We keep hearing the same thing from assembly plants: people walk half the day carrying totes from one bench to the next. I want a small self-driving delivery robot with two open shelves to do that walking. Each shelf takes 50 kg, so 100 kg in all. The load is usually one 600 x 400 tote up to 300 mm high, sometimes a half-size 400 x 300. Totes go on and off from either side, the top one at about bench height (800 to 950 mm). Whoever stands there has to be able to read what the robot is doing, send it on and stop it without bending down.

Gaps between machines are tight. Keep it under 550 mm wide, 900 long and 1,400 high, and it must turn round on the spot in a 1.1 m aisle. It runs at 1 m/s on smooth indoor floors, with ramps up to 1 in 12 and door sills up to 8 mm. From full speed with a full load it should stop within half a metre on the level, and it must hold on the ramp if the power dies. It works an eight-hour shift, then charges by itself overnight, eight hours at most. Coffee and coolant will get spilled on it. Empty weight stays under 75 kg so our service people can handle it on a van lift. It'll be assessed against ISO 3691-4.

We'd build about 400 a year, and I'd like parts and labour at about €5,500. We assemble, wire and test in house. The rest comes from the usual subcontractors: castings, machining, extrusions, plastics moulded or printed, sheet and tube work, rubber, circuit boards. Electronics and drives we buy from catalogues.

**Design reasoning**

**What the floor and the load ask**

The pieces add up to about 65 kg, or 67 kg with two empty totes, so I size for 65 + 2 + 100 = 167 kg.

- Ramp of 1 in 12: 167 × 9.81 × 0.083 = 136 N. Rolling drag at 1.5% adds 25 N.
- Start at 0.5 m/s²: 84 N more, so 245 N on the ramp.
- Stop at 1.5 m/s²: 250 N, and 1²/(2 × 1.5) = 0.33 m from 1 m/s.

**Decisions**

1. **Drive wheels at mid-length, a castor near each corner.** With the drive axle 250 mm further back, the front corner would sweep a 1.4 m circle. In the middle it sweeps 0.94 m, which suits the 1.1 m aisle.

2. **Hub motors.** A geared motor about 150 mm long inside each wheel would reach to 26 mm from the centreline, straight through the place of the suspension arm. A 165 mm hub motor with 8 N m rated and 16 N m peak needs no reducer. Two give 2 × 8/0.0825 = 194 N continuously and 388 N at peak, against 161 N steady and 245 N starting on the ramp. Its two 6003 bearings carry the wheel. The spring-applied 8 N m brakes in the two hubs together hold 194 N against 136 N without power.

3. **Rockers that share the payload.** Loaded, each drive wheel needs about 300 N on the floor for grip. Springs alone would press that hard when empty too, and leave 40 N of the robot's 640 N for four castors. So each drive wheel sits at the nose of a rocker, with a rear castor at its tail and the pivot 165 mm behind the axle.
   - With the load over the axle, each pivot carries about 370 N. The wheel gets (370 × 135 + 118 × 256)/300 = 267 N, plus about 38 N from the rocker's own weight. Empty, it gets about 170 N.
   - The rocker swings 4.1° each way: 12 mm at the axle, 16 mm against the castors' plane. The foot of a 5° ramp takes 270 × sin 5°/2 = 12 mm.
   - A 16 mm shoulder screw in plastic bushes is the pivot. A 4.4 N/mm spring and two rubber stops sit on posts.

4. **A welded sheet frame.** A 3 mm steel pan carries two 2 mm lengthwise bulkheads and two cross bulkheads. A casting needs a pattern, and bolted extrusions need many joints. Laser-cut sheet with tabs locates itself and needs no pattern or die at 400 a year. Square tubes under the deck pass the shelf load to the bulkheads.

5. **Shelves on two cross hoops.** Hung from the front column alone, 50 kg would put 490 × 0.385 = 189 N m into the column's feet. Their front studs stand 32 mm ahead of the feet's rear edge, so together they would take a pull of 5.9 kN. Two hoops of 30 x 1.2 stainless tube, one at each end, leave 635 mm clear along each side for a 600 mm tote. Totes stand 433 and 878 mm above the floor. The shelves are 2 mm aluminium; steel would add about 7.5 kg, much of it high up.

6. **Spills are led off the shelf.** The lower shelf has two service openings under one lid, on foam squeezed from 3 to 2 mm. Liquid leaves by the shelf's open corners.

7. **A lidar slot low in the nose.** On top of the column the scanner would look over low carts and half-loaded pallets. In a slot from 158 to 211 mm, with a V-shaped wall behind it, it sees about 265°. Depth cameras add height to that one plane, ahead and astern: two look up from the skirt, one down from under the screen, one astern.

8. **Folded steel skin, moulded head.** Moulds for a 766 mm body would weigh on €5,500 at 400 a year, so the skin is 1.2 mm steel. The small head is PC-ABS, because its aerials must radiate through it. The screen's middle is at 1,156 mm and leans back 26°, with the stop button on top.

9. **Battery and stopping.** The shift takes 110 W × 8 h = 880 Wh; the pack holds 38.4 × 25 = 960 Wh. At 5 A it takes five hours plus the taper. The stop button's two contacts tell the drive to brake, and 1.3 to 1.6 s later drop two relays in series, which closes the brakes.

**Making the pieces**

- Frame, deck, skin and column: steel sheet, laser-cut and folded, with sawn tubes; welded and powder coated. Pivot holes are reamed after welding so that both sides line up.
- Suspension hats: 3 mm S355, laser-cut and folded. Springs: coiled to our sizes.
- Shelves, lid, rear panel, column cover, battery drawer, electronics and sensor plates: aluminium sheet, laser-cut, and folded where they need it.
- Rockers: 6061, milled. Axle clamps and castor arms: flat 8 mm 7075, laser-cut.
- Guide posts and hoop spigots: turned. Hoops: bent over a mandrel at 75 mm radius.
- Head shell and bezel: injection moulded, with draft and one direction of draw.
- Charging block: milled acetal, with laser-cut brass strips. Light diffusers: routed polycarbonate. Windows: laser-cut acrylic.
- Pads, stops and gasket: die-cut. Power and light boards: made to our layout.
- Bought: hub motors, castors, battery, servo drive, computers, lidar, cameras, display, switches, fasteners.

**Cables**

Motor leads leave through the hollow axle and pass a pan grommet in a slack bow, so the rocker can move. Head cables run up inside the column on tie mounts.

**Putting it together, and getting back in**

1. Press in the nuts, then weld and coat the frame, skin, deck and column.
2. Bolt on the front castors. With the chassis upside down, fit posts, springs and the bench-built rockers, then pins and hats.
3. Fit the electronics plate and base wiring; lower the skin over them.
4. Fit lidar and skirt cameras from below, slide in the battery from behind, close the rear panel.
5. Screw down the deck with its column; add the head.
6. Fit the lower shelf and spigots, then the hoops with the upper shelf, the column cover and the lid.

A motor comes out downward once its leads are unplugged and hat and clamp are off. The lid lifts 50 mm and slides out between the rear uprights, with the upper shelf in place.

**Check against the brief**

| Target | Verdict |
|---|---|
| 50 kg a shelf, 100 kg | To be load-tested; upper shelf sag estimated at 1.6 mm under 500 N |
| Totes, side loading, bench height | Met: 635 mm opening, 404 mm clear above the lower rim for a 300 mm tote, upper tote at 878 mm |
| Read, send on and stop while standing | Partly met: no bending, with the screen at 1,156 mm and the stop above it; but the screen faces forward, so whoever loads from the side steps round to read it. Each side of the column needs a small status display and a send-on key, sized to its 48 mm depth |
| 550 x 900 x 1,400 mm | Met: 500 x 816 x 1,257; about 502 wide with castors turned outward |
| Turn in 1.1 m | Met: 0.94 m |
| 1 m/s | Met on the level and uphill: 700°/s at the wheel; only 0.5 m/s down a ramp, short of the brief, so I still have to ask whether your routes allow it |
| Ramp 1 in 12 | Drive force and holding met; grip to be tested |
| 8 mm sill | To be tested, grip above all. From rest, with the load in the middle, the front castors need about 357 N of the 388 N peak; 10 mm would need 415 N. Acting 81 mm below the rockers' pivots, that pull takes 357 × 81/300 = 96 N off the drive wheels' 610 N, so the tyres need a friction of at least 357/514 = 0.69; if they slip, the front castors must be larger |
| Stop in 0.5 m, level | 0.33 m by calculation; to be tested |
| 8 h shift, 8 h charge | Missed as the pack ages: a new one run right down lasts 8.7 h at 110 W, but aged to 80% only 0.8 × 960/110 = 7.0 h; charge about 6 h; both to be tested. It needs a 35 Ah pack, which aged to 80% still gives 0.8 × 1,344 = 1,075 Wh and so leaves 1,075/8 − 110 = 24 W for the scanner and side displays. That adds about 3.4 kg, and at the same density it would stand 1.4 × 135 = 189 mm tall in the present drawer, with 147 mm free under the electronics plate, so a wider drawer and a higher plate have to be worked out; a shift's charge still goes back in about 6 h, a flat pack's in about 8 h. The robot has its charging contacts; the station that they meet is still to be designed |
| Spills | To be tested; the plain washers over the lower shelf's eight 7 mm screw holes need seals first |
| Under 75 kg | Estimated at 65 kg, or about 68 kg with the larger pack; scanner, load cells and side displays come on top, so it is to be weighed with them |
| ISO 3691-4 | Missed: the lidar has no safety rating, so detecting people still needs a solution: a safety-rated laser scanner in its place that trips the stop, with cover astern to be worked out, and a stop circuit of matching rating, because now a drive that fails to brake would let the robot roll on for up to 1.6 s. The scanner will need a bigger slot, and both will strain the €5,500 |
| €5,500 | Not costed; folded skin, catalogue drives and a single moulded group serve it, but parts prices and assembly hours have to be added up before release |

Weak spots:

- **Load position.** The front castors stay down in a ramp start or a quick stop astern only while the load's centre is within about 110 mm behind the shelves' middle. An evenly filled 600 x 400 tote always is. A quick stop while backing down a ramp leaves far less room, as the slope adds 0.8 m/s²; that limit has to be worked out, or the map must rule out backing down. A lone half tote must stand in the middle. With 50 kg at the front of each shelf, 185 mm ahead of the middle, the front castors would carry 981 × 185/405 = 448 N more and need about 650 N at an 8 mm sill, far past the peak. Load cells over the front castors and at the pivots must block the start when too small or too large a share of the weight rests in front, a share because an empty robot stands lightly there too; both limits have to be worked out and tested.
- **Empty braking.** On a very grippy floor, peak braking would pitch the empty robot, so the drive limits it to 1.5 m/s². That limit doesn't reach the hub brakes, which can give 194/65 = 3.0 m/s² when power fails; whether the empty robot pitches then, above all astern, is still to be calculated.
- **Power loss going down a ramp.** With the larger pack the brakes have 194 − 139 = 55 N to spare, so stopping from 1 m/s takes about 1.55 m, with rolling drag left out. So the ramps are marked on the navigation computer's map, and it slows the drive to 0.5 m/s before each way down: 0.5²/(2 × 0.32) = 0.39 m. That computer has no safety rating, so the new stop circuit must watch this speed too.

I haven't built the scanner with its stop circuit, load cells, larger pack, side displays or washer seals into the model below. All five hold up its release, and so does the charging station.

design.py (build123d, millimetres) builds the pieces and their assembly, and ends with product, the parts list, where each made piece names the folder of its shop programs. Its other words: bodies: what moves as one, the first standing still; joins: how the copies of a body hold; joints: a tree, each at 0 in the pose drawn; stops: copies that meet at the end of a range; rolls: how it runs on the floor; springs: their two ends; order: each copy with the way it comes from, and how far; show: about six seconds of the product at work; along: threaded on before the wire is fixed; carries: the load of its use; yearly: how many are made in a year; spec: the ratings, loads, sizes and flows of such a product; drives: what moves each axis; tools: tool points with their payload; harnesses: wires and cables with their ends, holds and runs, cut to length. Part 1 of 4:

FILE: design.py
"""Two-tray factory delivery robot, 100 kg. It drives toward -y; +x is its left side."""

from functools import cache
from math import cos, radians, tan

from build123d import *


# Sheet gauges
SKIN_T = 1.2
COLUMN_T = 1.5
FRAME_T = 2
TRAY_T = 2
PAN_T = 3
SEAM = 0.1  # gap in a welded seam
PLAY = 0.4  # where cut, folded or welded pieces go into one another

# Body
WIDTH = 500
TRAY_L = 700
SIDE_X = WIDTH / 2
REAR_Y = TRAY_L / 2
SKIRT_Z = 103
SLOT_Z0, SLOT_Z1 = 158, 211  # lidar slot
BODY_TOP = 412
SHELL_TOP = BODY_TOP - FRAME_T - PLAY  # the deck caps the shell
FRONT_Y, FRONT_LEAN, FRONT_R = -416, 7, 45  # upper front, at its top edge
NOSE_Y, NOSE_LEAN, NOSE_R = -412, 24, 30  # skirt nose, at its bottom edge
NOSE_SEAM_Y = -342
SLOT_END_Y = -120
APEX_X, APEX_Y = 28, -325  # tip of the V wall behind the lidar
SLOT_LEDGE = 12  # floor and ceiling run on behind the wall
REAR_R = 4
HATCH_X = 150  # half width of the rear opening
RAIL_Y, RAIL_L, RAIL_W, RAIL_H, RAIL_PITCH, RAIL_HOLE_X = 225, 180, 30, 20, 140, 228
RAIL_TOP_HOLE, WASHER_D, WASHER_T = 7, 12, 1  # the shell's mouth may be 1.5 mm out on each side
EYE_X, EYE_Z, EYE_L, EYE_H = 131, 145, 87, 16  # camera windows in the skirt
WINDOW_T = 1.5
LIGHT_Y, LIGHT_Z, LIGHT_H, LIGHT_TIP = 106, 184, 25, 8
LIGHT_BARS = [(-194, 95), (103, 140), (148, 186)]  # bar and chevrons, forward from LIGHT_Y
DIFFUSER_L, DIFFUSER_W, DIFFUSER_T, DIFFUSER_R = 416, 34, 6.5, 4
LED_L, LED_W, LED_HOLES, LED_SPACER = 412, 12, (-201, 0, 201), 10
LED_POCKET_L, LED_POCKET_W, LED_POCKET_DEPTH, LED_POCKET_X = 192, 14, 3, 99
LED_PILOT_D, LED_PILOT_DEPTH, LED_SOCKET_X = 1.7, 5.5, -LED_POCKET_X - 3 * LED_POCKET_L / 8
BOARD_T = 1.6

# Rack
LOWER_RIM_H, CORNER_GAP = 44, 5
LID_W, LID_L, LID_T, LID_R = 360, 684, 1.5, 10  # over the service openings
GASKET_W, GASKET_T, LID_GAP = 22, 3, 2  # standoffs stop the lid when the foam is squeezed by a third
STANDOFF_D = {3: 4.2, 4: 7.1}  # self-clinching, by thread
LID_Z = BODY_TOP + TRAY_T + LID_GAP
UPPER_Z, UPPER_RIM_H, UPPER_RIM_OUT = 860, 41, 12  # the rim stands this far outside the tubes' axes
CORNER_W, CORNER_T, RIVET_HOLE, RIVET_FLANGE, RIVET_ZS = 60, 3, 7, 1, (14, 31)
RIB_PITCH, RIB_L, RIB_H, RIB_T = 130, 678, 14, 1.5  # tray stiffeners run lengthwise, under full and half totes alike
FACING_W, FACING_L, FACING_T, FACING_R = 20, 660, 1.5, 3  # non-slip rubber on each stiffener
TUBE_D, TUBE_WALL = 30, 1.2
HOOP_INSET, HOOP_TOP, HOOP_R = 17.5, 1061, 75
HOOP_X, HOOP_Y = SIDE_X - HOOP_INSET, REAR_Y - HOOP_INSET
SPIGOT_Z, SPIGOT_COLLAR = BODY_TOP + TRAY_T, 3
HOOP_Z = SPIGOT_Z + SPIGOT_COLLAR
SPIGOT_D, SPIGOT_L, SPIGOT_BORE, SPIGOT_SCREW_Z = TUBE_D - 2 * TUBE_WALL - 0.3, 65, 9, 30
TOTE_W, TOTE_L, TOTE_H, TOTE_R, TOTE_WALL = 400, 470, 250, 30, 2

# Column and head
COLUMN_X, COLUMN_FRONT, COLUMN_BACK = 82, -412, -364
COLUMN_Y = (COLUMN_FRONT + COLUMN_BACK) / 2
RETURN_W, RETURN_TOP, BACK_TOP, BACK_SCREW_X = 20, 1125, 1156, COLUMN_X - 13
KNEE_Z, CHIN_Y, CHIN_SLOPE, CHIN_TOP = 1047, -452, 32, 1090
CHIN_Z = KNEE_Z + (COLUMN_FRONT - CHIN_Y) * tan(radians(CHIN_SLOPE))
CHIN_EYE_L, CHIN_EYE_H = 102, 28
FOOT_T, FOOT_Y, FOOT_W, FOOT_H, FOOT_X = 4, -385, 42, 55, 121
HEAD_Y, HEAD_Z, HEAD_LEAN = -419, 1167, 26  # middle of the face
HEAD_W, HEAD_H, HEAD_D, HEAD_R = 216, 164, 52, 12
BEZEL_D, HEAD_WALL, DRAFT = 8, 3.5, 1.5
PILLAR_X, PILLAR_Y, PILLAR_Z, PILLAR_D = 94, 66, -18, 12
GLASS_W, GLASS_H, GLASS_T, GLASS_R, GLASS_Y = 206, 118, 1.1, 7, -12
LCD_W, LCD_H, LCD_T = 165, 100, 5  # 7 inch module
STOP_X, STOP_DEPTH, STOP_HOLE = -60, 27, 16.2  # 16 mm panel button
STOP_TRAVEL, STOP_TABS, BUTTON_TRAVEL = 4, (8.8, 13.4), 2.5

# Wheels and suspension
WHEEL_D, WHEEL_W, TRACK = 165, 60, 412
AXLE_Z = WHEEL_D / 2
AXLE_D, AXLE_FLATS = 17, 14
CASTOR_X, CASTOR_Y, CASTOR_D, CASTOR_W, CASTOR_H, CASTOR_TRAIL = 171, 270, 100, 32, 128, 30
CASTOR_PLATE, CASTOR_HOLES = (85, 100), (60, 80)  # standard top plate 100 x 85 with holes 80 x 60
PAN_Z = CASTOR_H
PAN_TOP = PAN_Z + PAN_T
POST_X, POST_Y = 146, 44
HAT_H, HAT_W, HAT_HALF, HAT_BRIM, HAT_BEND, HAT_BOLT_Y, HAT_BOLT_PITCH = 97, 44, 66, 96, 6, -85, 22
# Each wheel carrier is a rocker, with the drive wheel ahead of its pivot and a rear castor behind it. So the drive wheels share the
# payload, and keep their load 16 mm above or below the castors' plane; the foot of a 5 degree ramp takes 12.
# The chassis stands on its front castors and the two pivots, which lie far enough back to keep a rearward load ahead of them.
PIVOT_Y, PIVOT_Z, ROCK = 165, 81, 4.1  # degrees each way, which is 12 mm at the axle
PIN_D, PIN_L, PIN_THREAD, PIN_FIT = 16, 50, 12, 0.03  # ISO 7379 shoulder screw, in reamed holes
CLEVIS_T, CLEVIS_W, PIVOT_FLOAT = 4, 32, 0.5
BOLSTER_W, BOLSTER_HALF = 30, 180  # the tube across the pan that carries both pivots
BUSH_BORE, BUSH_D, BUSH_L, BUSH_FLANGE, BUSH_PRESS = PIN_D + 0.1, 18, 17, 1, 0.05  # pressing leaves 0.05 of play or more
CARRIER_W = PIN_L - 2 * (CLEVIS_T + BUSH_FLANGE) - PIVOT_FLOAT
CARRIER_NOSE, CARRIER_R, CARRIER_Z0, CARRIER_Z1, WAIST_Z, WAIST_R, TAIL_Z = -59, 5, 58, 104, 96, 10, 112
CLAMP_L, CLAMP_T, CLAMP_GAP, CLAMP_HOLES, CLAMP_TAP = 52, 8, 0.5, (22, 34), 14  # its screws are tightened crosswise to 5 N m
CLAMP_Z = AXLE_Z - AXLE_FLATS / 2 - CLAMP_T
CLAMP_SEAT, CLAMP_RECESS, AXLE_SLOT = CLAMP_Z + CLAMP_T + CLAMP_GAP, CLAMP_L + 1, AXLE_D + 0.2  # the gap lets the clamp squeeze the axle
TAIL_Y, TAIL_L, TAIL_HOLES = 202, 32, (22, 14)  # the castor arm's seat, between the clevis and the castor's plate
TAIL_FRONT, TAIL_REAR, ARM_REAR = TAIL_Y - TAIL_L / 2, TAIL_Y + TAIL_L / 2, CASTOR_Y + CASTOR_PLATE[1] / 2
POST_D, POST_HOLE, POST_TAP, POST_EDGE = 12, 19, 16, 0.5  # the carrier swings clear of its posts
POST_Z0, POST_Z1 = PAN_Z - HAT_H + PAN_T, PAN_Z
BUMP_D, BUMP_BORE, BUMP_T = 26, POST_D - 0.4, 8
SPRING_D, SPRING_WIRE, SPRING_COILS, SPRING_FREE, SPRING_L, SPRING_POCKET = 26, 2.5, 7, 77, 50, 28  # 4.4 N/mm, 118 N as fitted
SPRING_Z = PAN_Z - SPRING_L

# Frame
PAN_X, PAN_FRONT, PAN_REAR, PAN_FLANGE = 247, -368, 344, 23
BULKHEAD_X, BULKHEAD_FRONT, BULKHEAD_REAR, BULKHEAD_FLANGE = 112, -218, 330, 30
TOE_Y, TOE_H = -340, 23
TAB_L, SIDE_TABS = 30, (-290, -160, 80, 280)
CROSS_YS, CROSS_H, CROSS_TAB_Z = (-208, 20), 128, 64
OUTRIGGER_SKEW, OUTRIGGER_AHEAD, OUTRIGGER_L = 12, 55, 225  # a tube over each front castor runs back toward the bulkhead
GUSSET_L, GUSSET_H = 33.2, 100  # props that tube, in line with the front cross bulkhead
WELD_NUT_HOLE = 10.5  # for the collar of DIN 929 M8
BEAM, BEAM_WALL, BEAM_X, BEAM_HALF, STUB_L = 20, 1.5, 130, 246, 60  # deck tubes
DECK_SCREW_YS, BEAM_HOLE, KEY_HOLE = (-185, 80, 300), 7, 13
SLEEVE_D, SLEEVE_WALL, SLEEVE_HOLE, SLEEVE_L = 13, 2, 13.5, BEAM - BEAM_WALL  # keeps a spigot bolt from crushing the tube
BEAM_L = 2 * HOOP_Y - BEAM
DECK_Z = BODY_TOP - FRAME_T
BEAM_Z = DECK_Z - BEAM

# Electrics
BATTERY_W, BATTERY_L, BATTERY_H, BATTERY_Y = 170, 280, 135, 170
DRAWER_X, TONGUE_X, TONGUE_Y, DRAWER_Z = 108, 84, 10, PAN_TOP + TRAY_T  # the battery tray slides out of the rear opening
PAD_W, PAD_R, PAD_T, PAD_SQUEEZE, PAD_PITCH = BATTERY_W - 24, 3, 5, 1.5, 100
BATTERY_Z = DRAWER_Z + PAD_T - PAD_SQUEEZE
BATTERY_GLAND, DATA_GLAND = (Pos(x, 127, BATTERY_H + 6) for x in (-62, 56))
HANDLE_L, DRAWER_STOP_Y, DRAWER_OUT = 34, 187, 120  # the drawer stops before it can tip, and lifts 3 mm to come out
STRAP_YS, STRAP_W, STRAP_HOLE_X = (95, 245), 25, 97
SHELF_Z, SHELF_FRONT, SHELF_REAR = 286, -200, 282  # top of the electronics plate
SHELF_X, SHELF_HOLE_X, SHELF_HOLE_YS = BULKHEAD_X - 3, 96, (-170, 40, 250)  # it lies on brackets, clear of the bulkheads
COMPUTER_Y, COMPUTER_SIZE, COMPUTER_HOLES = -115, (120, 110, 42), (134, 80)
DRIVE_Y, DRIVE_SIZE, DRIVE_HOLES = 85, (130, 96, 31), (144, 60)
POWER_Y, POWER_SIZE, POWER_HOLES = 218, (180, 116), (85, 106)
POWER_SOCKETS = {"J1": (-69, 45), "J2": (-69, -44), "J3": (12, 45), "J4": (20, -47), "J5": (60, -47), "J6": (72, -30), "J7": (52, -31),
                 "J8": (47, -47), "J9": (67, 48), "J10": (-34, 55), "J11": (53, 48), "J12": (8, -47), "J13": (-14, -47)}  # pin 1 of each
POWER_Z = SHELF_Z - FRAME_T + 10
LIDAR_Y, LIDAR_BASE, LIDAR_D, LIDAR_TOP = -357, 56, 46, 209
LIDAR_Z, LIDAR_HOLES, LIDAR_BAY = PAN_Z, (40, 40), 70  # it goes in from below, and its plugs are reached through the bay
CAMERA_SIZE, CAMERA_HOLES, CAMERA_BACK = (70, 18, 12), 44, 16  # its back lies this far behind the skin
DOCK_Z, DOCK_W, DOCK_H, DOCK_T, DOCK_HOLES = 185, 150, 64, 10, (134, 48)
DOCK_R, DOCK_BORE, DOCK_SUNK, STRIP_PLAY = 8, 9, 3, 0.5
STRIP_L, STRIP_W, STRIP_T, STRIP_SUNK, STRIP_PITCH, STRIP_STUDS = 112, 12, 3, 2, 26, 70
PANEL_Y, CONTROLS_Z, CONTROLS_PITCH = REAR_Y + SKIN_T, 360, 55
REAR_EYE_Z, REAR_EYE_POSTS = 242, (60, 32)
HMI_Y, HMI_Z, HMI_SIZE, HMI_HOLES = 45, -42, (80, 58), (72, 50)  # screen computer in the head
SPEAKER_X, SPEAKER_Y, SPEAKER_D = 66, 38, 40

SIDES = (1, -1)  # left, right
UP, DOWN, AHEAD, BEHIND, LEFT, RIGHT = (0, 0, 1), (0, 0, -1), (0, -1, 0), (0, 1, 0), (1, 0, 0), (-1, 0, 0)
ON, BELOW = (Align.CENTER, Align.CENTER, Align.MIN), (Align.CENTER, Align.CENTER, Align.MAX)
CLEAR = {3: 3.4, 4: 4.5, 5: 5.5, 6: 6.6, 8: 9}  # ISO 273 medium
CLINCH = {4: (5.4, 7.9, 2), 5: (6.4, 8.7, 2), 6: (8.7, 11, 4)}  # hole, body, height


def facing(point, way):
    """A place whose z axis points this way."""
    return Plane(point, z_dir=way).location


def grid(place, dx, dy, nx=2, ny=2):
    return [place * Pos((i - (nx - 1) / 2) * dx, (j - (ny - 1) / 2) * dy) for i in range(nx) for j in range(ny)]


def behind(places, grip):
    """Where the nuts of these screws sit."""
    return [p * Pos(0, 0, -grip) * Rot(180, 0, 0) for p in places]


def front_y(z):
    return FRONT_Y + (BODY_TOP - z) * tan(radians(FRONT_LEAN))


def nose_y(z):
    return NOSE_Y + (z - SKIRT_Z) * tan(radians(NOSE_LEAN))


# Places of the sub-assemblies; z points out of the robot
FLIP = Rot(180, 0, 0)
HEAD = Pos(0, HEAD_Y, HEAD_Z) * Rot(90 - HEAD_LEAN, 0, 0)
CHIN = Pos(0, (COLUMN_FRONT + CHIN_Y) / 2, (KNEE_Z + CHIN_Z) / 2) * Rot(180 - CHIN_SLOPE, 0, 0)
EYES = [Pos(s * EYE_X, nose_y(EYE_Z), EYE_Z) * Rot(90 - NOSE_LEAN, 0, 0) for s in SIDES]
REAR_EYE = Plane((0, PANEL_Y, REAR_EYE_Z), LEFT, BEHIND).location
CAMERAS = [p * Pos(0, 0, -CAMERA_BACK) * Rot(0, 0, turn) for p, turn in zip([*EYES, CHIN, REAR_EYE], (180, 0, 0, 0))]
LIGHTS = [Plane((s * (SIDE_X - SKIN_T), LIGHT_Y, LIGHT_Z), AHEAD, (s, 0, 0)).location for s in SIDES]
LED_BOARDS = [p * Pos(0, 0, -DIFFUSER_T - LED_SPACER - BOARD_T) for p in LIGHTS]
RAILS = [Pos(s * RAIL_HOLE_X, k * RAIL_Y, PAN_TOP) * Rot(0, 0, 90 - 90 * s) for s in SIDES for k in SIDES]
TOP_RAILS = [p * Pos(0, 0, DECK_Z - PAN_TOP) * FLIP for p in RAILS]
STRUTS = [Pos(s * POST_X, 0, 0) for s in SIDES]
POSTS = [Pos(s * POST_X, k * POST_Y, 0) for s in SIDES for k in SIDES]
SPRING_POSTS, STOP_POSTS = POSTS[::2], POSTS[1::2]
PIVOTS = [Plane((s * POST_X, PIVOT_Y, PIVOT_Z), UP, (s, 0, 0)).location for s in SIDES]
MOTORS = [Plane((s * TRACK / 2, 0, AXLE_Z), UP, (s, 0, 0)).location for s in SIDES]
CASTORS = [Pos(s * CASTOR_X, k * CASTOR_Y, CASTOR_H) for k in (-1, 1) for s in SIDES]
CORNERS = [Plane((s * HOOP_X, k * HOOP_Y, 0), (-s, -k, 0), UP).location for k in (-1, 1) for s in SIDES]  # x points into the tray
DOCK = Plane((0, PANEL_Y, DOCK_Z), RIGHT, BEHIND).location
STRIPS = grid(DOCK * Pos(0, 0, DOCK_T - STRIP_SUNK), 0, STRIP_PITCH, 1, 2)
SWITCH, RELEASE, SOCKET = grid(DOCK * Pos(0, CONTROLS_Z - DOCK_Z), CONTROLS_PITCH, 0, 3, 1)
SOCKET_PINS = [Rot(0, 0, 90 + 120 * k) * Pos(4, 0) for k in (1, 2, 0)]  # plus, minus, drive inhibit
DRAWER_STOP = Pos(0, DRAWER_STOP_Y, DRAWER_Z) * FLIP
STOP_IN_HEAD = Pos(STOP_X, HEAD_H / 2 - (STOP_DEPTH - BEZEL_D) * tan(radians(DRAFT)), -STOP_DEPTH) * Rot(-90 - DRAFT, 0, 0)
STOP = HEAD * STOP_IN_HEAD
HEAD_FLOOR = HEAD_WALL - HEAD_D
HMI = HEAD * Pos(0, HMI_Y, HMI_Z)
SPEAKER = HEAD * Pos(SPEAKER_X, SPEAKER_Y, HEAD_FLOOR)
AERIALS = [HEAD * Pos(s * PILLAR_X, -20, HEAD_FLOOR) for s in SIDES]
COMPUTER, DRIVE = Pos(0, COMPUTER_Y, SHELF_Z), Pos(0, DRIVE_Y, SHELF_Z)
LIDAR, BATTERY = Pos(0, LIDAR_Y, LIDAR_Z), Pos(0, BATTERY_Y, BATTERY_Z)

# Fasteners, each at the face that its head bears on
CASTOR_BOLTS, ARM_BOLTS = ([p for c in pair for p in grid(c * Pos(0, 0, -3) * FLIP, *CASTOR_HOLES)] for pair in (CASTORS[:2], CASTORS[2:]))
ARM_SCREWS = [p for s in STRUTS for p in grid(s * Pos(0, TAIL_Y, PAN_Z + CLAMP_T), *TAIL_HOLES)]
HAT_SCREWS = [p for s in STRUTS for p in grid(s * Pos(0, HAT_BOLT_Y, PAN_Z - PAN_T) * FLIP, HAT_BOLT_PITCH, 0, 2, 1)]
POST_SCREWS = [p * end for p in POSTS for end in (Pos(0, 0, POST_Z0 - PAN_T) * FLIP, Pos(0, 0, POST_Z1 + PAN_T))]
CLAMP_SCREWS = [p for s in STRUTS for p in grid(s * Pos(0, 0, CLAMP_Z) * FLIP, *CLAMP_HOLES)]
RAIL_SCREWS = [p for r in RAILS for p in grid(r * Pos(0, 0, -PAN_T) * FLIP, 0, RAIL_PITCH, 1, 2)]
SHELL_SCREWS = [p for r in TOP_RAILS for p in grid(r * FLIP * Pos(0, 0, FRAME_T + TRAY_T + WASHER_T), 0, RAIL_PITCH, 1, 2)]
STRAP_STUDS = [Pos(s * STRAP_HOLE_X, y, PAN_TOP) for y in STRAP_YS for s in SIDES]
DRAWER_SCREWS = [facing((s * (DRAWER_X + TONGUE_X) / 2, PAN_REAR + TRAY_T, PAN_TOP - 15), BEHIND) for s in SIDES]
SHELF_SCREWS = [Pos(s * SHELF_HOLE_X, y, SHELF_Z) * Rot(0, 0, 90 - 90 * s) for s in SIDES for y in SHELF_HOLE_YS]
UNIT_SCREWS = grid(COMPUTER * Pos(0, 0, 2), *COMPUTER_HOLES) + grid(DRIVE * Pos(0, 0, 2), *DRIVE_HOLES)
POWER_SCREWS = grid(Pos(0, POWER_Y, POWER_Z + BOARD_T), *POWER_HOLES, 3, 2)
POWER_STANDOFFS = grid(Pos(0, POWER_Y, SHELF_Z - FRAME_T), *POWER_HOLES, 3, 2)
LIDAR_SCREWS = grid(LIDAR * Pos(0, 0, -PAN_T) * FLIP, *LIDAR_HOLES)
LIDAR_PLATE_SCREWS = grid(LIDAR * Pos(0, 0, -PAN_T) * FLIP, 78, 36)
CAMERA_SCREWS = [p for c in CAMERAS for p in grid(c * Pos(0, 0, -FRAME_T) * FLIP, CAMERA_HOLES, 0, 2, 1)]
EYE_STANDOFFS = grid(REAR_EYE * FLIP, *REAR_EYE_POSTS)
EYE_SCREWS = [p * Pos(0, 0, CAMERA_BACK + FRAME_T) for p in EYE_STANDOFFS]
BRACKET_SCREWS = [p for s in SIDES for p in grid(Pos(s * EYE_X, PAN_FRONT + 16, PAN_Z - FRAME_T) * FLIP, 56, 0, 2, 1)]
LED_SCREWS = [p * Pos(x, 0) * FLIP for p in LED_BOARDS for x in LED_HOLES]
PANEL_SCREWS = [facing((s * (HATCH_X + 10), PANEL_Y, z), BEHIND) for s in SIDES for z in (145, 260, 375)]
DOCK_SCREWS = grid(DOCK * Pos(0, 0, DOCK_T - DOCK_SUNK), *DOCK_HOLES)
DOCK_STUDS = [p for s in STRIPS for p in grid(s * Pos(0, 0, STRIP_T) * FLIP, STRIP_STUDS, 0, 2, 1)]
DECK_SCREWS = [Pos(s * BEAM_X, y, BEAM_Z + BEAM_WALL) for s in SIDES for y in DECK_SCREW_YS]
LID_HOLES = grid(Pos(), LID_W - GASKET_W, (LID_L - GASKET_W) / 4, 2, 5) + grid(Pos(), RIB_PITCH, LID_L - GASKET_W)
LID_STANDOFFS = [Pos(0, 0, BODY_TOP) * p for p in LID_HOLES]
LID_SCREWS = [Pos(0, 0, LID_Z + LID_T) * p for p in LID_HOLES]
SPIGOT_BOLTS = [c * Pos(0, 0, SPIGOT_Z + SPIGOT_L) for c in CORNERS]
HOOP_SCREWS = [c * Pos(TUBE_D / 2, 0, SPIGOT_Z + SPIGOT_SCREW_Z) * Rot(0, 90, 0) for c in CORNERS]
RIVET_NUTS = [c * Pos(TUBE_D / 2, 0, UPPER_Z + z) * Rot(0, 90, 0) for c in CORNERS for z in RIVET_ZS]
TRAY_SCREWS = [p * Pos(0, 0, RIVET_FLANGE + CORNER_T) for p in RIVET_NUTS]
TIE_NUTS = grid(Pos(0, -HOOP_Y, HOOP_TOP - TUBE_D / 2) * FLIP, 80, 0, 2, 1)
TIE_SCREWS = [p * Pos(0, 0, RIVET_FLANGE + FRAME_T) for p in TIE_NUTS]
FOOT_STUDS = grid(Pos(0, FOOT_Y, BODY_TOP + FOOT_T) * FLIP, 216, 22)
BACK_SCREWS = [facing((s * BACK_SCREW_X, COLUMN_BACK, z), BEHIND) for s in SIDES for z in (480, 650, 820, 1110)]
COLUMN_SCREWS = [facing((s * BACK_SCREW_X, COLUMN_BACK + FRAME_T, HOOP_TOP - 31), BEHIND) for s in SIDES]
NECK_IN_HEAD = grid(Pos(0, -36, HEAD_FLOOR), 112, 56)
NECK_SCREWS = [HEAD * p for p in NECK_IN_HEAD]
BEZEL_INSERTS = grid(HEAD * Pos(0, 0, PILLAR_Z) * FLIP, 2 * PILLAR_X, 2 * PILLAR_Y)
BEZEL_SCREWS = [p * Pos(0, 0, HEAD_WALL) for p in BEZEL_INSERTS]
HMI_INSERTS = grid(HMI, *HMI_HOLES)
HMI_SCREWS = [p * Pos(0, 0, BOARD_T) for p in HMI_INSERTS]

# Cable ways
GROMMET, PAN_GROMMET, SIDE_GROMMET = (25, 19, 31), (20, 15, 25), (12, 8, 16)  # hole, bore, flange; each passes the plugs of its cables
TIE_MOUNT_H = 5
PAN_GROMMETS = [Pos(s * 68, -4, PAN_TOP) for s in SIDES]
SHELF_GROMMETS = [Pos(s * 48, 2, SHELF_Z) for s in SIDES]
SIDE_GROMMETS = [facing((s * (BULKHEAD_X + FRAME_T), 292, 335), (s, 0, 0)) for s in SIDES]
DECK_GROMMET = Pos(0, COLUMN_Y, BODY_TOP)
LANE_X, LANE_YS = 85, (-180, -90, 10, 90)  # tie bridges along the electronics plate
CROSS_TIE_XS, CROSS_TIE_Z = (-48, -16, 16, 48), 108  # tie bridges in the cross bulkheads
COLUMN_TIES = [Plane((x, COLUMN_FRONT + COLUMN_T, z), LEFT, BEHIND).location for x in (-18, 18) for z in range(480, 1001, 130)]
DECK_TIES = [Pos(x, -HOOP_Y, BEAM_Z) * FLIP for x in (-18, 18)]
PANEL_TIES = [Plane((x, REAR_Y, z), across, AHEAD).location for x, z, across in ((-14, 331, UP), (-66, 240, LEFT))]
WALL_TIES = [Plane((BULKHEAD_X, y, 315), UP, RIGHT).location for y in (268, 146, 25)]
SHELL_TIES = [Plane((s * (SIDE_X - SKIN_T), 270, 260), AHEAD, (-s, 0, 0)).location for s in SIDES]
PAN_TIES = [Pos(x, -260, PAN_TOP) for x in CROSS_TIE_XS]
TIES_ON = {"Column-1": COLUMN_TIES, "Deck crossbar-1": DECK_TIES, "Rear panel-1": PANEL_TIES, "Body shell-1": SHELL_TIES, "Chassis pan-1": PAN_TIES,
           "Left bulkhead-1": WALL_TIES}
TIE_MOUNTS = sum(TIES_ON.values(), [])  # the cable runs along y of each


def folded(plane, points, t, width, r=None):
    """Adds a folded strip, centred on the plane: one face runs through the points, the metal lies to their left."""
    face = [Vector(p) for p in points]
    ways = [(b - a).normalized() for a, b in zip(face, face[1:])]
    left = [Vector(-w.Y, w.X) for w in ways]
    back = [p + (m + n) * (t / (1 + m.dot(n))) for p, m, n in zip(face, left[:1] + left, left + left[-1:])]
    with BuildSketch(plane) as section:
        Polygon(*face, *reversed(back), align=None)
        for a, b, *corners in zip(ways, ways[1:], face[1:], back[1:]):
            inside, outside = reversed(corners) if a.cross(b).Z > 0 else corners
            fillet(section.vertices().sort_by_distance(inside)[0], r or t)
            fillet(section.vertices().sort_by_distance(outside)[0], (r or t) + t)
    extrude(section.sketch, amount=width / 2, both=True)


def both_sides(points):
    """The mirror image of the points, and then the points themselves."""
    return [(-x, y) for x, y in reversed(points)] + list(points)


def pierce(places, d, reach=7):
    with Locations(*places):
        Cylinder(d / 2, 2 * reach, mode=Mode.SUBTRACT)


def keep_between(z0, z1):
    with Locations((0, 0, z0)):
        Box(2 * TRAY_L, 2 * TRAY_L, z1 - z0, align=ON, mode=Mode.INTERSECT)


def across(side, y=0):
    """A section plane square to the way of travel, with its x axis toward that side."""
    return Plane((0, y, 0), (side, 0, 0), (0, -side, 0))


def tie_bridges(places):
    """Pairs of slots for a cable tie; the cable runs along y of each place."""
    with Locations(*places):
        with GridLocations(9, 0, 2, 1):
            Box(3, 7, 10, mode=Mode.SUBTRACT)


# ---------------------------------------------------------------- body shell


def light_shapes(plane):
    """The light bar and its two chevrons."""
    half = LIGHT_H / 2
    with BuildSketch(plane) as bars:
        for k, (x0, x1) in enumerate(LIGHT_BARS):
            with BuildLine():
                Line((x0, -half), (x1, -half))
                ThreePointArc((x1, -half), (x1 + LIGHT_TIP, 0), (x1, half))
                Line((x1, half), (x0, half))
                if k:
                    ThreePointArc((x0, half), (x0 + LIGHT_TIP, 0), (x0, -half))
                else:
                    Line((x0, half), (x0, -half))
            make_face()
    return bars.sketch


def make_body_shell():
    height, middle = SHELL_TOP - SKIRT_Z, (SHELL_TOP + SKIRT_Z) / 2
    leaning = Plane(Pos(0, front_y(middle), middle) * Rot(FRONT_LEAN, 0, 0))
    with BuildPart() as shell:
        folded(leaning, both_sides([(SIDE_X, 0), (SIDE_X, -FRONT_Y + 50)]), SKIN_T, 2 * height, FRONT_R - SKIN_T)
        keep_between(SLOT_Z1, SHELL_TOP)
        for side in SIDES:
            level = Plane((0, 0, middle), (side, 0, 0), (0, 0, side))
            folded(level, [(SIDE_X, NOSE_SEAM_Y), (SIDE_X, REAR_Y), (HATCH_X, REAR_Y)], SKIN_T, height, REAR_R)
        with Locations((0, SLOT_END_Y, SLOT_Z0)):  # lidar slot
            Box(2 * WIDTH, TRAY_L, SLOT_Z1 - SLOT_Z0, align=(Align.CENTER, Align.MAX, Align.MIN), mode=Mode.SUBTRACT)
        for light in LIGHTS:
            extrude(light_shapes(Plane(light)), amount=2 * SKIN_T, both=True, mode=Mode.SUBTRACT)
        pierce(PANEL_SCREWS, CLINCH[4][0])
    return shell.part


def make_skirt_nose():
    sloping = Plane(Pos(0, NOSE_Y, SKIRT_Z) * Rot(-NOSE_LEAN, 0, 0))
    with BuildPart() as nose:
        folded(sloping, both_sides([(SIDE_X, 0), (SIDE_X, 100)]), SKIN_T, 240, NOSE_R - SKIN_T)
        keep_between(SKIRT_Z, SLOT_Z0)
        split(bisect_by=Plane((0, NOSE_SEAM_Y - SEAM, 0), z_dir=AHEAD))
        with BuildSketch(*EYES):
            SlotOverall(EYE_L, EYE_H)
        extrude(amount=2 * SKIN_T, both=True, mode=Mode.SUBTRACT)
    return nose.part


def slot_plan(z, front, r):
    """What lies between the front skin and the V wall."""
    x = SIDE_X - SKIN_T - SEAM
    with BuildSketch(Plane.XY.offset(z)) as plan:
        Polygon(*both_sides([(x, front + SEAM), (x, SLOT_END_Y + SLOT_LEDGE), (APEX_X, APEX_Y + SLOT_LEDGE)]), align=None)
        fillet(plan.vertices().group_by(Axis.Y)[0], r)
    return plan.sketch


def make_slot_floor():
    with BuildPart() as floor:
        extrude(slot_plan(SLOT_Z0 - SKIN_T, nose_y(SLOT_Z0) + SKIN_T / cos(radians(NOSE_LEAN)), NOSE_R + 1), amount=SKIN_T)
        with Locations((0, LIDAR_Y - 5, SLOT_Z0)):
            Box(LIDAR_BASE + 2, LIDAR_BASE + 12, 10, mode=Mode.SUBTRACT)
    return floor.part


def make_slot_ceiling():
    with BuildPart() as ceiling:
        extrude(slot_plan(SLOT_Z1, front_y(SLOT_Z1) + SKIN_T / cos(radians(FRONT_LEAN)), FRONT_R - 1), amount=SKIN_T)
    return ceiling.part


def make_slot_wall():
    with BuildPart() as wall:
        vee = both_sides([(APEX_X, APEX_Y), (SIDE_X - SKIN_T - SEAM, SLOT_END_Y)])
        folded(Plane.XY.offset((SLOT_Z0 + SLOT_Z1) / 2), vee, SKIN_T, SLOT_Z1 - SLOT_Z0)
    return wall.part


def make_shell_rail():
    x = SIDE_X - SKIN_T - RAIL_HOLE_X
    with BuildPart() as rail:
        folded(across(1), [(x - RAIL_W, 0), (x, 0), (x, RAIL_H)], SKIN_T, RAIL_L)
        pierce(grid(Pos(), 0, RAIL_PITCH, 1, 2), CLINCH[4][0])
    return rail.part


def make_rear_panel():
    z0, z1 = SKIRT_Z - DOCK_Z, SHELL_TOP - DOCK_Z
    with BuildPart() as panel:
        with BuildSketch(DOCK):
            with Locations((0, (z0 + z1) / 2)):
                RectangleRounded(2 * HATCH_X + 40, z1 - z0, 5)
            RectangleRounded(STRIP_STUDS + 36, STRIP_PITCH + 24, 5, mode=Mode.SUBTRACT)  # clear of the live studs
            with Locations((0, REAR_EYE_Z - DOCK_Z)):
                SlotOverall(EYE_L, EYE_H, mode=Mode.SUBTRACT)
            with Locations((0, 109)):
                with GridLocations(80, 12, 3, 5):  # vents
                    SlotOverall(64, 4, mode=Mode.SUBTRACT)
        extrude(amount=-SKIN_T)
        pierce(PANEL_SCREWS, CLEAR[4])
        pierce(EYE_STANDOFFS, STANDOFF_D[3])
        pierce(DOCK_SCREWS, CLINCH[4][0], DOCK_T)
        for place, d in ((SWITCH, 23), (RELEASE, 19.2), (SOCKET, 16.2)):
            pierce([place], d)
    return panel.part


def window(length, height):
    with BuildPart() as pane:
        with BuildSketch():
            RectangleRounded(length + 12, height + 6, 4)
        extrude(amount=-WINDOW_T)
    return pane.part


def make_skirt_window():
    return window(EYE_L, EYE_H)


def make_chin_window():
    return window(CHIN_EYE_L, CHIN_EYE_H)


def make_diffuser():
    with BuildPart() as diffuser:
        with BuildSketch():
            RectangleRounded(DIFFUSER_L, DIFFUSER_W, DIFFUSER_R)
        extrude(amount=-DIFFUSER_T)
        with BuildSketch():  # lenses that fill the shell's openings
            add(light_shapes(Plane.XY))
            offset(amount=-PLAY, kind=Kind.INTERSECTION)
        extrude(amount=SKIN_T, dir=UP)
        with BuildSketch(Plane.XY.offset(-DIFFUSER_T)):  # room for the LEDs
            with GridLocations(2 * LED_POCKET_X, 0, 2, 1):
                RectangleRounded(LED_POCKET_L, LED_POCKET_W, DIFFUSER_R)
        extrude(amount=LED_POCKET_DEPTH, mode=Mode.SUBTRACT)
        pierce([Pos(x, 0, -DIFFUSER_T) for x in LED_HOLES], LED_PILOT_D, LED_PILOT_DEPTH)
    return diffuser.part


# ---------------------------------------------------------------- rack


def service_openings(z):
    with BuildSketch(Plane.XY.offset(z)) as openings:
        with GridLocations(0, 316, 1, 2):  # over the electronics
            RectangleRounded(216, 292, 20)
    return openings.sketch


def make_lower_tray():
    with BuildPart() as tray:
        folded(Plane.XZ, both_sides([(SIDE_X, 0), (SIDE_X, LOWER_RIM_H)]), TRAY_T, TRAY_L - 2 * CORNER_GAP)
        folded(Plane.YZ, both_sides([(REAR_Y, 0), (REAR_Y, LOWER_RIM_H)]), TRAY_T, WIDTH - 2 * CORNER_GAP)
        fillet(tray.edges().group_by(Axis.Z)[-1].group_by(SortBy.LENGTH)[0], 3)
        extrude(service_openings(0), amount=TRAY_T, mode=Mode.SUBTRACT)
        pierce(CORNERS, CLEAR[8])
        pierce(LID_HOLES, STANDOFF_D[4])
        pierce([Pos(0, 0, -BODY_TOP) * p for p in SHELL_SCREWS], RAIL_TOP_HOLE)
    return tray.part


def make_service_lid():
    with BuildPart() as lid:
        with BuildSketch():
            RectangleRounded(LID_W, LID_L, LID_R)
        extrude(amount=LID_T)
        pierce(LID_HOLES, CLEAR[4] + 0.5)
    return lid.part


def make_lid_gasket():  # closed-cell foam; spills run off through the tray's open corners
    with BuildPart() as gasket:
        with BuildSketch():
            RectangleRounded(LID_W, LID_L, LID_R)
            RectangleRounded(LID_W - 2 * GASKET_W, LID_L - 2 * GASKET_W, LID_R, mode=Mode.SUBTRACT)
        extrude(amount=GASKET_T)
        pierce(LID_HOLES, STANDOFF_D[4] + PLAY)
    return gasket.part


def make_upper_tray():
    fold_end, rim_end = 30, 12  # each measured from a tube's axis
    flat = UPPER_RIM_OUT - 2 * TRAY_T
    with BuildPart() as tray:
        with BuildSketch() as floor:
            Rectangle(2 * (HOOP_X + flat), 2 * (HOOP_Y + flat))
            chamfer(floor.vertices(), fold_end + flat)
        extrude(amount=TRAY_T)
        for plane, half, along in ((Plane.XZ, HOOP_X, HOOP_Y), (Plane.YZ, HOOP_Y, HOOP_X)):
            x = half + UPPER_RIM_OUT
            folded(plane, both_sides([(x, 0), (x, UPPER_RIM_H)]), TRAY_T, 2 * (along - fold_end))
            with BuildSketch(plane):  # the rims run on to the tubes
                with Locations(*[(s * (x - TRAY_T / 2), UPPER_RIM_H) for s in SIDES]):
                    Rectangle(TRAY_T, UPPER_RIM_H - 2 * TRAY_T - 0.1, align=(Align.CENTER, Align.MAX))
            extrude(amount=along - rim_end, both=True)
    return tray.part


def make_tray_corner():  # welded across a corner to both rims and the floor, and screwed to the tube
    with BuildPart() as corner:
        with BuildSketch(Plane.YZ.offset(TUBE_D / 2 + RIVET_FLANGE)) as outline:
            with Locations((0, TRAY_T)):
                Rectangle(CORNER_W, UPPER_RIM_H - TRAY_T, align=(Align.CENTER, Align.MIN))
            chamfer(outline.vertices().group_by(Axis.Y)[0], 2 * TRAY_T)
            with Locations(*[(0, z) for z in RIVET_ZS]):
                Circle(CLEAR[5] / 2, mode=Mode.SUBTRACT)
        extrude(amount=CORNER_T)
    return corner.part


def make_tray_stiffener():
    with BuildPart() as rib:
        folded(Plane.XZ, both_sides([(12, RIB_H - RIB_T), (12, 0), (28, 0)]), RIB_T, RIB_L)
    return rib.part


def make_stiffener_facing():
    with BuildPart() as facing:
        with BuildSketch():
            RectangleRounded(FACING_W, FACING_L, FACING_R)
        extrude(amount=FACING_T)
    return facing.part


def hoop(rivet_nuts):
    to_hoop = Pos(0, HOOP_Y, -HOOP_Z)
    with BuildPart() as tube:
        with BuildLine(Plane.XZ):
            FilletPolyline(both_sides([(HOOP_X, HOOP_TOP - HOOP_Z), (HOOP_X, 0)]), radius=HOOP_R)
        with BuildSketch(Pos(-HOOP_X, 0, 0)):
            Circle(TUBE_D / 2)
            Circle(TUBE_D / 2 - TUBE_WALL, mode=Mode.SUBTRACT)
        sweep()
        pierce([to_hoop * p for p in HOOP_SCREWS[:2]], CLEAR[5])
        pierce([to_hoop * p for p in rivet_nuts], RIVET_HOLE)
    return tube.part


def make_front_hoop():
    return hoop(RIVET_NUTS[:4] + TIE_NUTS)


def make_rear_hoop():
    return hoop(RIVET_NUTS[:4])


def make_hoop_spigot():
    with BuildPart() as spigot:
        Cylinder(SPIGOT_D / 2, SPIGOT_L, align=ON)
        Cylinder(TUBE_D / 2, SPIGOT_COLLAR, align=ON)
        ends = spigot.edges().filter_by(GeomType.CIRCLE).sort_by(Axis.Z)
        chamfer([ends[0], ends[-1]], SPIGOT_COLLAR / 2)
        Hole(SPIGOT_BORE / 2)
        pierce([facing((SPIGOT_D / 2, 0, SPIGOT_SCREW_Z), LEFT)], 5, SPIGOT_D / 2)
    return spigot.part


def make_tote():
    with BuildPart() as tote:
        with BuildSketch():
            RectangleRounded(TOTE_W, TOTE_L, TOTE_R)
        extrude(amount=TOTE_H)
        offset(amount=-TOTE_WALL, openings=tote.faces().sort_by(Axis.Z)[-1])
        with BuildSketch(Plane.XZ):  # hand holes
            with Locations((0, TOTE_H - 44)):
                SlotOverall(190, 43)
        extrude(amount=TOTE_L, both=True, mode=Mode.SUBTRACT)
    return tote.part


# ---------------------------------------------------------------- column and head


def on_head(y, z):
    """A point of the head, seen from the side."""
    point = (HEAD * Pos(0, y, z)).position
    return point.Y, point.Z


def make_column():
    back, bend = COLUMN_BACK - SKIN_T, 2 * COLUMN_T
    relief_z = KNEE_Z + COLUMN_T
    cheek = [(COLUMN_FRONT + bend, KNEE_Z), (back - bend, KNEE_Z), (back - bend, RETURN_TOP), (back - bend, BACK_TOP - 4),
             on_head(-HEAD_H / 2, -HEAD_D - PLAY), on_head(-HEAD_H / 2 - 1.5 * PLAY, -3.5), (CHIN_Y, CHIN_Z),
             (COLUMN_FRONT - COLUMN_T / tan(radians(CHIN_SLOPE)), relief_z), (COLUMN_FRONT + bend, relief_z)]
    with BuildPart() as column:
        channel = both_sides([(COLUMN_X, COLUMN_FRONT), (COLUMN_X, back), (COLUMN_X - RETURN_W, back)])
        folded(Plane.XY.offset((BODY_TOP + RETURN_TOP) / 2), channel, COLUMN_T, RETURN_TOP - BODY_TOP)
        with Locations((0, COLUMN_FRONT, KNEE_Z)):
            Box(WIDTH, 2 * (back - bend - COLUMN_FRONT), HEAD_H, align=ON, mode=Mode.SUBTRACT)
        with BuildSketch(*[Plane.YZ.offset(s * (COLUMN_X - COLUMN_T / 2)) for s in SIDES]):  # the cheeks cradle the head
            Polygon(*cheek, align=None)
        extrude(amount=COLUMN_T / 2, both=True)
        pierce(BACK_SCREWS + COLUMN_SCREWS, CLINCH[4][0])
    return column.part


def make_chin():
    start = (COLUMN_FRONT - SEAM / tan(radians(CHIN_SLOPE)), KNEE_Z + SEAM)
    with BuildPart() as chin:
        folded(Plane.YZ, [(CHIN_Y, CHIN_TOP), (CHIN_Y, CHIN_Z), start], COLUMN_T, 2 * (COLUMN_X - COLUMN_T - SEAM))
        with BuildSketch(CHIN):
            RectangleRounded(CHIN_EYE_L, CHIN_EYE_H, 11)
        extrude(amount=2 * COLUMN_T, both=True, mode=Mode.SUBTRACT)
    return chin.part


def make_neck_plate():
    with BuildPart() as plate:
        with BuildSketch(Plane.XY.offset(-HEAD_D)):
            with Locations((0, -36)):
                Rectangle(2 * (COLUMN_X - COLUMN_T - SEAM), 88)
                RectangleRounded(90, 70, 10, mode=Mode.SUBTRACT)
        extrude(amount=-COLUMN_T)
        pierce(NECK_IN_HEAD, CLINCH[4][0])
    return plate.part


def make_column_foot():
    with BuildPart() as foot:
        folded(across(1), [(COLUMN_X, FOOT_H), (COLUMN_X, 0), (FOOT_X, 0)], FOOT_T, FOOT_W)
        pierce([Pos(0, -FOOT_Y, -BODY_TOP) * p for p in FOOT_STUDS[2:]], 6)
    return foot.part


def make_column_back():
    with BuildPart() as cover:
        with BuildSketch(Plane.XZ.offset(-COLUMN_BACK)):
            with Locations((0, BODY_TOP + 1)):
                RectangleRounded(2 * COLUMN_X - 2, BACK_TOP - BODY_TOP - 1, 2, align=(Align.CENTER, Align.MIN))
        extrude(amount=SKIN_T)
        pierce(BACK_SCREWS + COLUMN_SCREWS, CLEAR[4] + 0.5)
    return cover.part


def make_column_tie():
    z = TIE_SCREWS[0].position.Z + FRAME_T
    with BuildPart() as tie:
        folded(Plane.YZ, [(12 - HOOP_Y, z), (COLUMN_BACK, z), (COLUMN_BACK, z - 25)], FRAME_T, 2 * COLUMN_X - 6)
        with BuildSketch(*TIE_SCREWS):  # the slots take up the lean of column and hoop
            SlotOverall(CLEAR[5] + 4, CLEAR[5], rotation=90)
        extrude(amount=-FRAME_T, mode=Mode.SUBTRACT)
        pierce(COLUMN_SCREWS, CLEAR[4] + 0.5)
    return tie.part


def make_camera_bridge():
    with BuildPart() as bridge:
        with BuildSketch(Plane.XY.offset(-CAMERA_BACK)):
            Rectangle(2 * (COLUMN_X - COLUMN_T - SEAM), 14)
        extrude(amount=-FRAME_T)
        pierce([CHIN.inverse() * p for p in CAMERA_SCREWS[4:6]], CLEAR[3])
    return bridge.part


def head_outline(inset=0):
    """The head's outline at the joint between shell and bezel."""
    with BuildSketch(Plane.XY.offset(-BEZEL_D)) as outline:
        RectangleRounded(HEAD_W - 2 * inset, HEAD_H - 2 * inset, HEAD_R - inset)
    return outline.sketch


def drafted(d, height, mode=Mode.ADD, draft=1):
    Cone(d / 2, d / 2 - height * tan(radians(draft)), height, align=ON, mode=mode)


def head_room():
    """The hollow of the head shell, round its screw pillars and bosses."""
    with BuildPart() as room:
        extrude(head_outline(HEAD_WALL), amount=HEAD_FLOOR + BEZEL_D, taper=DRAFT)
        extrude(head_outline(1.5), amount=-2.3, taper=DRAFT)  # rebate for the bezel's lip
        with Locations(*grid(Pos(0, 0, HEAD_FLOOR), 2 * PILLAR_X, 2 * PILLAR_Y)):
            drafted(PILLAR_D, PILLAR_Z - HEAD_FLOOR, Mode.SUBTRACT)
        with Locations(*grid(Pos(0, HMI_Y, HEAD_FLOOR), *HMI_HOLES)):
            drafted(8, HMI_Z - HEAD_FLOOR, Mode.SUBTRACT)
        fillet(room.edges().group_by(Axis.Z)[0], 1)
        with Locations(*grid(Pos(0, HMI_Y, HEAD_FLOOR), *HMI_HOLES)):  # holes for inserts
            Cylinder(2, HMI_Z - HEAD_FLOOR, align=ON)
    return room.part


def head_moulding():
    with BuildPart() as shell:
        extrude(head_outline(), amount=BEZEL_D - HEAD_D, taper=DRAFT)
        fillet(shell.edges().group_by(Axis.Z)[0], HEAD_WALL + 1)
        add(head_room(), mode=Mode.SUBTRACT)
        with Locations(*grid(Pos(0, 0, -HEAD_D), 2 * PILLAR_X, 2 * PILLAR_Y)):
            drafted(PILLAR_D - 4, HEAD_D + PILLAR_Z - HEAD_WALL, Mode.SUBTRACT)
        pierce(grid(Pos(0, 0, PILLAR_Z), 2 * PILLAR_X, 2 * PILLAR_Y), CLEAR[3])
        with Locations((SPEAKER_X, SPEAKER_Y, HEAD_FLOOR)):  # speaker seat and grille
            drafted(SPEAKER_D + 3.5, 2.5)
            drafted(SPEAKER_D + 0.4, 2.5, Mode.SUBTRACT, -1)
        with BuildSketch(Plane.XY.offset(-HEAD_D)):
            for y, length in ((-12, 20), (-6, 28), (0, 32), (6, 28), (12, 20)):
                with Locations((SPEAKER_X, SPEAKER_Y + y)):
                    SlotOverall(length, 2.5)
            with Locations((0, -36)):  # cable way, smaller than the steel one behind it
                RectangleRounded(84, 62, 8)
        extrude(amount=HEAD_WALL, mode=Mode.SUBTRACT)
        pierce(NECK_IN_HEAD, CLEAR[4])
    return shell.part


def make_head_shell():
    with BuildPart() as shell:
        add(head_moulding())
        pierce([STOP_IN_HEAD], STOP_HOLE, 4)
    return shell.part


def bezel_room():
    with BuildPart() as room:
        extrude(head_outline(HEAD_WALL), amount=BEZEL_D - HEAD_WALL, taper=DRAFT)
        fillet(room.edges().group_by(Axis.Z)[-1], 1)
    return room.part


def make_head_bezel():
    with BuildPart() as bezel:
        extrude(head_outline(), amount=BEZEL_D, taper=DRAFT)
        fillet(bezel.edges().group_by(Axis.Z)[-1], 2.5)
        add(bezel_room(), mode=Mode.SUBTRACT)
        extrude(head_outline(1.75), amount=-2, taper=DRAFT)  # lip
        extrude(head_outline(HEAD_WALL), amount=-2, mode=Mode.SUBTRACT)
        with BuildSketch(Pos(0, GLASS_Y)):
            RectangleRounded(GLASS_W + 0.6, GLASS_H + 0.6, GLASS_R + 0.3)
        extrude(amount=-GLASS_T, mode=Mode.SUBTRACT)
        with BuildSketch(Pos(0, GLASS_Y)):
            RectangleRounded(LCD_W + 2, LCD_H + 2, 1.5)
        extrude(amount=-BEZEL_D, mode=Mode.SUBTRACT)
        with Locations(*grid(Pos(0, 0, -HEAD_WALL) * FLIP, 2 * PILLAR_X, 2 * PILLAR_Y)):  # bosses for inserts
            drafted(8.5, -HEAD_WALL - PILLAR_Z)
        pierce(grid(Pos(0, 0, PILLAR_Z), 2 * PILLAR_X, 2 * PILLAR_Y), 4, 5.5)
        with Locations(*grid(Pos(0, 0, PILLAR_Z), 2 * PILLAR_X, 2 * PILLAR_Y)):
            drafted(3.9, -HEAD_WALL - PILLAR_Z, Mode.SUBTRACT)
    return bezel.part

def make_touch_display():
    with BuildPart() as display:
        with BuildSketch():
            RectangleRounded(GLASS_W, GLASS_H, GLASS_R)
        extrude(amount=-GLASS_T)
        with Locations((0, 0, -GLASS_T)):
            Box(LCD_W, LCD_H, LCD_T, align=BELOW)
        with Locations((0, LCD_H / 2 - 15, -GLASS_T - LCD_T)):  # its driver board
            Box(62, 30, 4, align=BELOW)
        cut_sockets("display")
    return display.part


# ---------------------------------------------------------------- castors; the wheel trails at +y

CASTOR_AXLE = Pos(0, CASTOR_TRAIL, CASTOR_D / 2 - CASTOR_H) * Rot(0, 90, 0)
CASTOR_HUB, FORK_T, RACE_D, RACE_H = 40, 2.5, 64, 10


def make_castor_plate():
    with BuildPart() as plate:
        with BuildSketch():
            RectangleRounded(*CASTOR_PLATE, 7)
        extrude(amount=-3)
        pierce(grid(Pos(), *CASTOR_HOLES), CLEAR[8])
        with Locations((0, 0, -3)):
            Cone(RACE_D / 2 - 3, RACE_D / 2 - 9, 4.8, align=BELOW)  # upper ball race
            Cylinder(6, RACE_H + FORK_T + 1, align=BELOW)  # king pin
        with Locations((0, 0, -3 - RACE_H - FORK_T - 0.2)):
            Cone(6, 9, 3, align=BELOW)
    return plate.part


def make_castor_fork():
    top = -3 - RACE_H
    with BuildPart() as fork:
        folded(Plane.XZ, both_sides([(CASTOR_HUB / 2, top - FORK_T), (CASTOR_HUB / 2, -CASTOR_H)]), FORK_T, 2 * CASTOR_D, 4)
        with BuildSketch(Plane.YZ) as side:
            low = CASTOR_AXLE.position.Z - 11
            Polygon((-RACE_D / 2, top), (-RACE_D / 2, top - RACE_H), (CASTOR_TRAIL - 17, low), (CASTOR_TRAIL + 16, low),
                    (RACE_D / 2, top), align=None)
            fillet(side.vertices().group_by(Axis.Y)[0], 10)
        extrude(amount=CASTOR_D, both=True, mode=Mode.INTERSECT)
        with Locations((0, 0, top)):
            Cone(RACE_D / 2, RACE_D / 2 - 3, 5, align=ON)  # lower ball race
            Cylinder(6.1, 3 * RACE_H, mode=Mode.SUBTRACT)
        with Locations(CASTOR_AXLE):
            Cylinder(5, CASTOR_HUB + 2 * FORK_T)
        with BuildSketch(*[CASTOR_AXLE * Pos(0, 0, s * (CASTOR_HUB / 2 + FORK_T + 2.5)) for s in SIDES]):  # bolt head and nut
            RegularPolygon(8, 6, major_radius=False)
        extrude(amount=2.5, both=True)
    return fork.part


def make_castor_wheel():
    with BuildPart() as wheel:
        Cylinder(CASTOR_D / 2, CASTOR_W)
        fillet(wheel.edges().filter_by(GeomType.CIRCLE), 10)
        with Locations((0, 0, CASTOR_W / 2), (0, 0, -CASTOR_W / 2)):
            Cylinder(34, 3, mode=Mode.SUBTRACT)
        Cylinder(11, CASTOR_HUB - 0.4)
        Hole(5.1)
    return wheel.part


# ---------------------------------------------------------------- hub motor

RIM_R, YOKE_R, MAGNET_R, STATOR_R, STACK = 63, 58.5, 52.5, 52, 22
SLOTS, POLES = 27, 30
BEARING_D, BEARING_W, BEARING_ZS = 35, 10, (-29, 15)  # 6003-2RS
AXLE_END, FLATS_L = -80, 40
BRAKE_R, BRAKE_COIL, BRAKE_LINING, BRAKE_GAP, SHELL_FLOOR = 30, (36, 50, 18), (84, 112, 2), 0.2, 22  # rings: bore, outside, height
ARMATURE_T = 3.5  # over the magnet, where it carries the flux from pole to pole
BRAKE_PINS = [Rot(0, 0, 120 * k) * Pos(BRAKE_R - 2.5, 0, STACK / 2) for k in range(3)]
COVER_SCREWS = [Rot(0, 0, 60 * k) * Pos(RIM_R - 1, 0, -27) * FLIP for k in range(6)]


def turned(points):
    """Adds the body of revolution about z of these (radius, z) points."""
    with BuildSketch(Plane.XZ) as profile:
        Polygon(*points, align=None)
    revolve(profile.sketch, Axis.Z)


@cache
def make_ring(bore, outside, height):
    with BuildPart() as ring:
        Cylinder(outside / 2, height, align=ON)
        Cylinder(bore / 2, height, align=ON, mode=Mode.SUBTRACT)
    return ring.part


def make_tyre():
    with BuildPart() as tyre:
        Cylinder(WHEEL_D / 2, WHEEL_W - 2)
        fillet(tyre.edges().filter_by(GeomType.CIRCLE), 9)
        Cylinder(RIM_R, WHEEL_W, mode=Mode.SUBTRACT)
        with Locations((0, 0, WHEEL_W / 2), (0, 0, -WHEEL_W / 2)):  # seats of the rim's flanges
            Cylinder(RIM_R + 4, 28, mode=Mode.SUBTRACT)
    return tyre.part


def make_motor_shell():
    seat = BEARING_ZS[1] + BEARING_W
    with BuildPart() as shell:
        turned([(YOKE_R, -24), (RIM_R + 4, -24), (RIM_R + 4, -16), (RIM_R, -16), (RIM_R, 16), (RIM_R + 4, 16), (RIM_R + 4, 28),
                (RIM_R, 28), (RIM_R - 3, 25), (48, 25), (44, 28), (27, 28), (25, 30), (16, 30), (15, 28.5), (12, 28.5), (11, 30),
                (0, 30), (0, seat + 1), (15, seat + 1), (15, seat), (BEARING_D / 2, seat), (BEARING_D / 2, BEARING_ZS[1]),
                (22, BEARING_ZS[1]), (24, SHELL_FLOOR), (YOKE_R, SHELL_FLOOR)])
        pierce(COVER_SCREWS, 4, 10)
    return shell.part


def make_motor_cover():
    seat = BEARING_ZS[0]
    with BuildPart() as cover:
        turned([(15, seat), (15, seat - 4), (22, seat - 4), (26, -27), (RIM_R + 4, -27), (RIM_R + 4, -24), (YOKE_R, -24), (YOKE_R, -22),
                (YOKE_R - 3, -22), (YOKE_R - 3, -24), (23, -24), (22, seat + BEARING_W), (BEARING_D / 2, seat + BEARING_W), (BEARING_D / 2, seat)])
        pierce(COVER_SCREWS, CLEAR[4])
    return cover.part


def make_motor_rotor():
    with BuildPart() as rotor:
        with BuildSketch():
            Circle(YOKE_R)
            Circle(MAGNET_R + 3, mode=Mode.SUBTRACT)
            with PolarLocations(MAGNET_R + 2, POLES):
                Rectangle(4, 9.5)
        extrude(amount=STACK / 2, both=True)
    return rotor.part


def make_motor_stator():
    with BuildPart() as stator:
        with BuildSketch():
            Circle(STATOR_R)
            Circle(STATOR_R - 2, mode=Mode.SUBTRACT)
            with PolarLocations(STATOR_R, SLOTS, 180 / SLOTS):  # slot mouths
                Rectangle(6, 2.5, mode=Mode.SUBTRACT)
            with PolarLocations(STATOR_R - 10, SLOTS):  # teeth
                Rectangle(18, 4)
            Circle(STATOR_R - 17)
            Circle(BRAKE_R, mode=Mode.SUBTRACT)
        extrude(amount=STACK / 2, both=True)
    return stator.part


def make_brake_magnet():
    """Carries the stator. Without current, the springs inside it press the armature onto the lining with 400 N, which holds 8 N m."""
    with BuildPart() as magnet:
        Cylinder(BRAKE_R, STACK)
        Hole(11)
        with Locations((0, 0, STACK / 2 - BRAKE_COIL[2])):
            add(make_ring(*BRAKE_COIL), mode=Mode.SUBTRACT)
        with Locations(*BRAKE_PINS):  # these take the armature's torque
            Cylinder(1.5, ARMATURE_T, align=ON)
    return magnet.part


def make_brake_armature():
    z0, z1, rim = STACK / 2, SHELL_FLOOR - BRAKE_LINING[2] - BRAKE_GAP, BRAKE_LINING[1] / 2
    with BuildPart() as armature:
        turned([(12, z0), (BRAKE_R, z0), (BRAKE_R + 3, z0 + ARMATURE_T), (BRAKE_R + 3, z1 - 3), (rim, z1 - 3), (rim, z1), (BRAKE_R, z1),
                (BRAKE_R, z0 + ARMATURE_T), (12, z0 + ARMATURE_T)])
        pierce(BRAKE_PINS, 3.1, ARMATURE_T)
    return armature.part


def make_motor_winding():
    with BuildPart() as winding:
        with PolarLocations(STATOR_R - 9.5, SLOTS):
            Box(13.5, 8, STACK + 8)
            Box(13.5, 4, STACK, mode=Mode.SUBTRACT)
        with Locations((0, 0, -STACK / 2 - 4.5)):  # links between the coils
            add(make_ring(2 * STATOR_R - 32, 2 * STATOR_R - 27, 2))
    return winding.part


def make_motor_axle():
    with BuildPart() as axle:
        inner, outer = BEARING_ZS[0] + BEARING_W, BEARING_ZS[1]
        turned([(5, AXLE_END), (AXLE_D / 2 - 0.5, AXLE_END), (AXLE_D / 2, AXLE_END + 0.5), (AXLE_D / 2, inner), (11, inner), (11, outer),
                (AXLE_D / 2, outer), (AXLE_D / 2, outer + BEARING_W), (0, outer + BEARING_W), (0, -STACK / 2), (5, -STACK / 2)])
        with Locations((0, 0, AXLE_END)):
            with GridLocations(AXLE_FLATS + 4, 0, 2, 1):
                Box(4, AXLE_D, FLATS_L, align=ON, mode=Mode.SUBTRACT)
        pierce([facing((0, 8, -15), BEHIND)], 7)  # the leads go from the stator into the bore
    return axle.part


def make_axle_seal():
    lip = AXLE_D / 2 - 0.25
    with BuildPart() as seal:
        turned([(AXLE_D / 2 + 0.5, 0), (15, 0), (15, 3.5), (13.5, 3.5), (13.5, 1), (lip + 2, 1), (lip + 1.5, 3.5), (lip, 3)])
    return seal.part
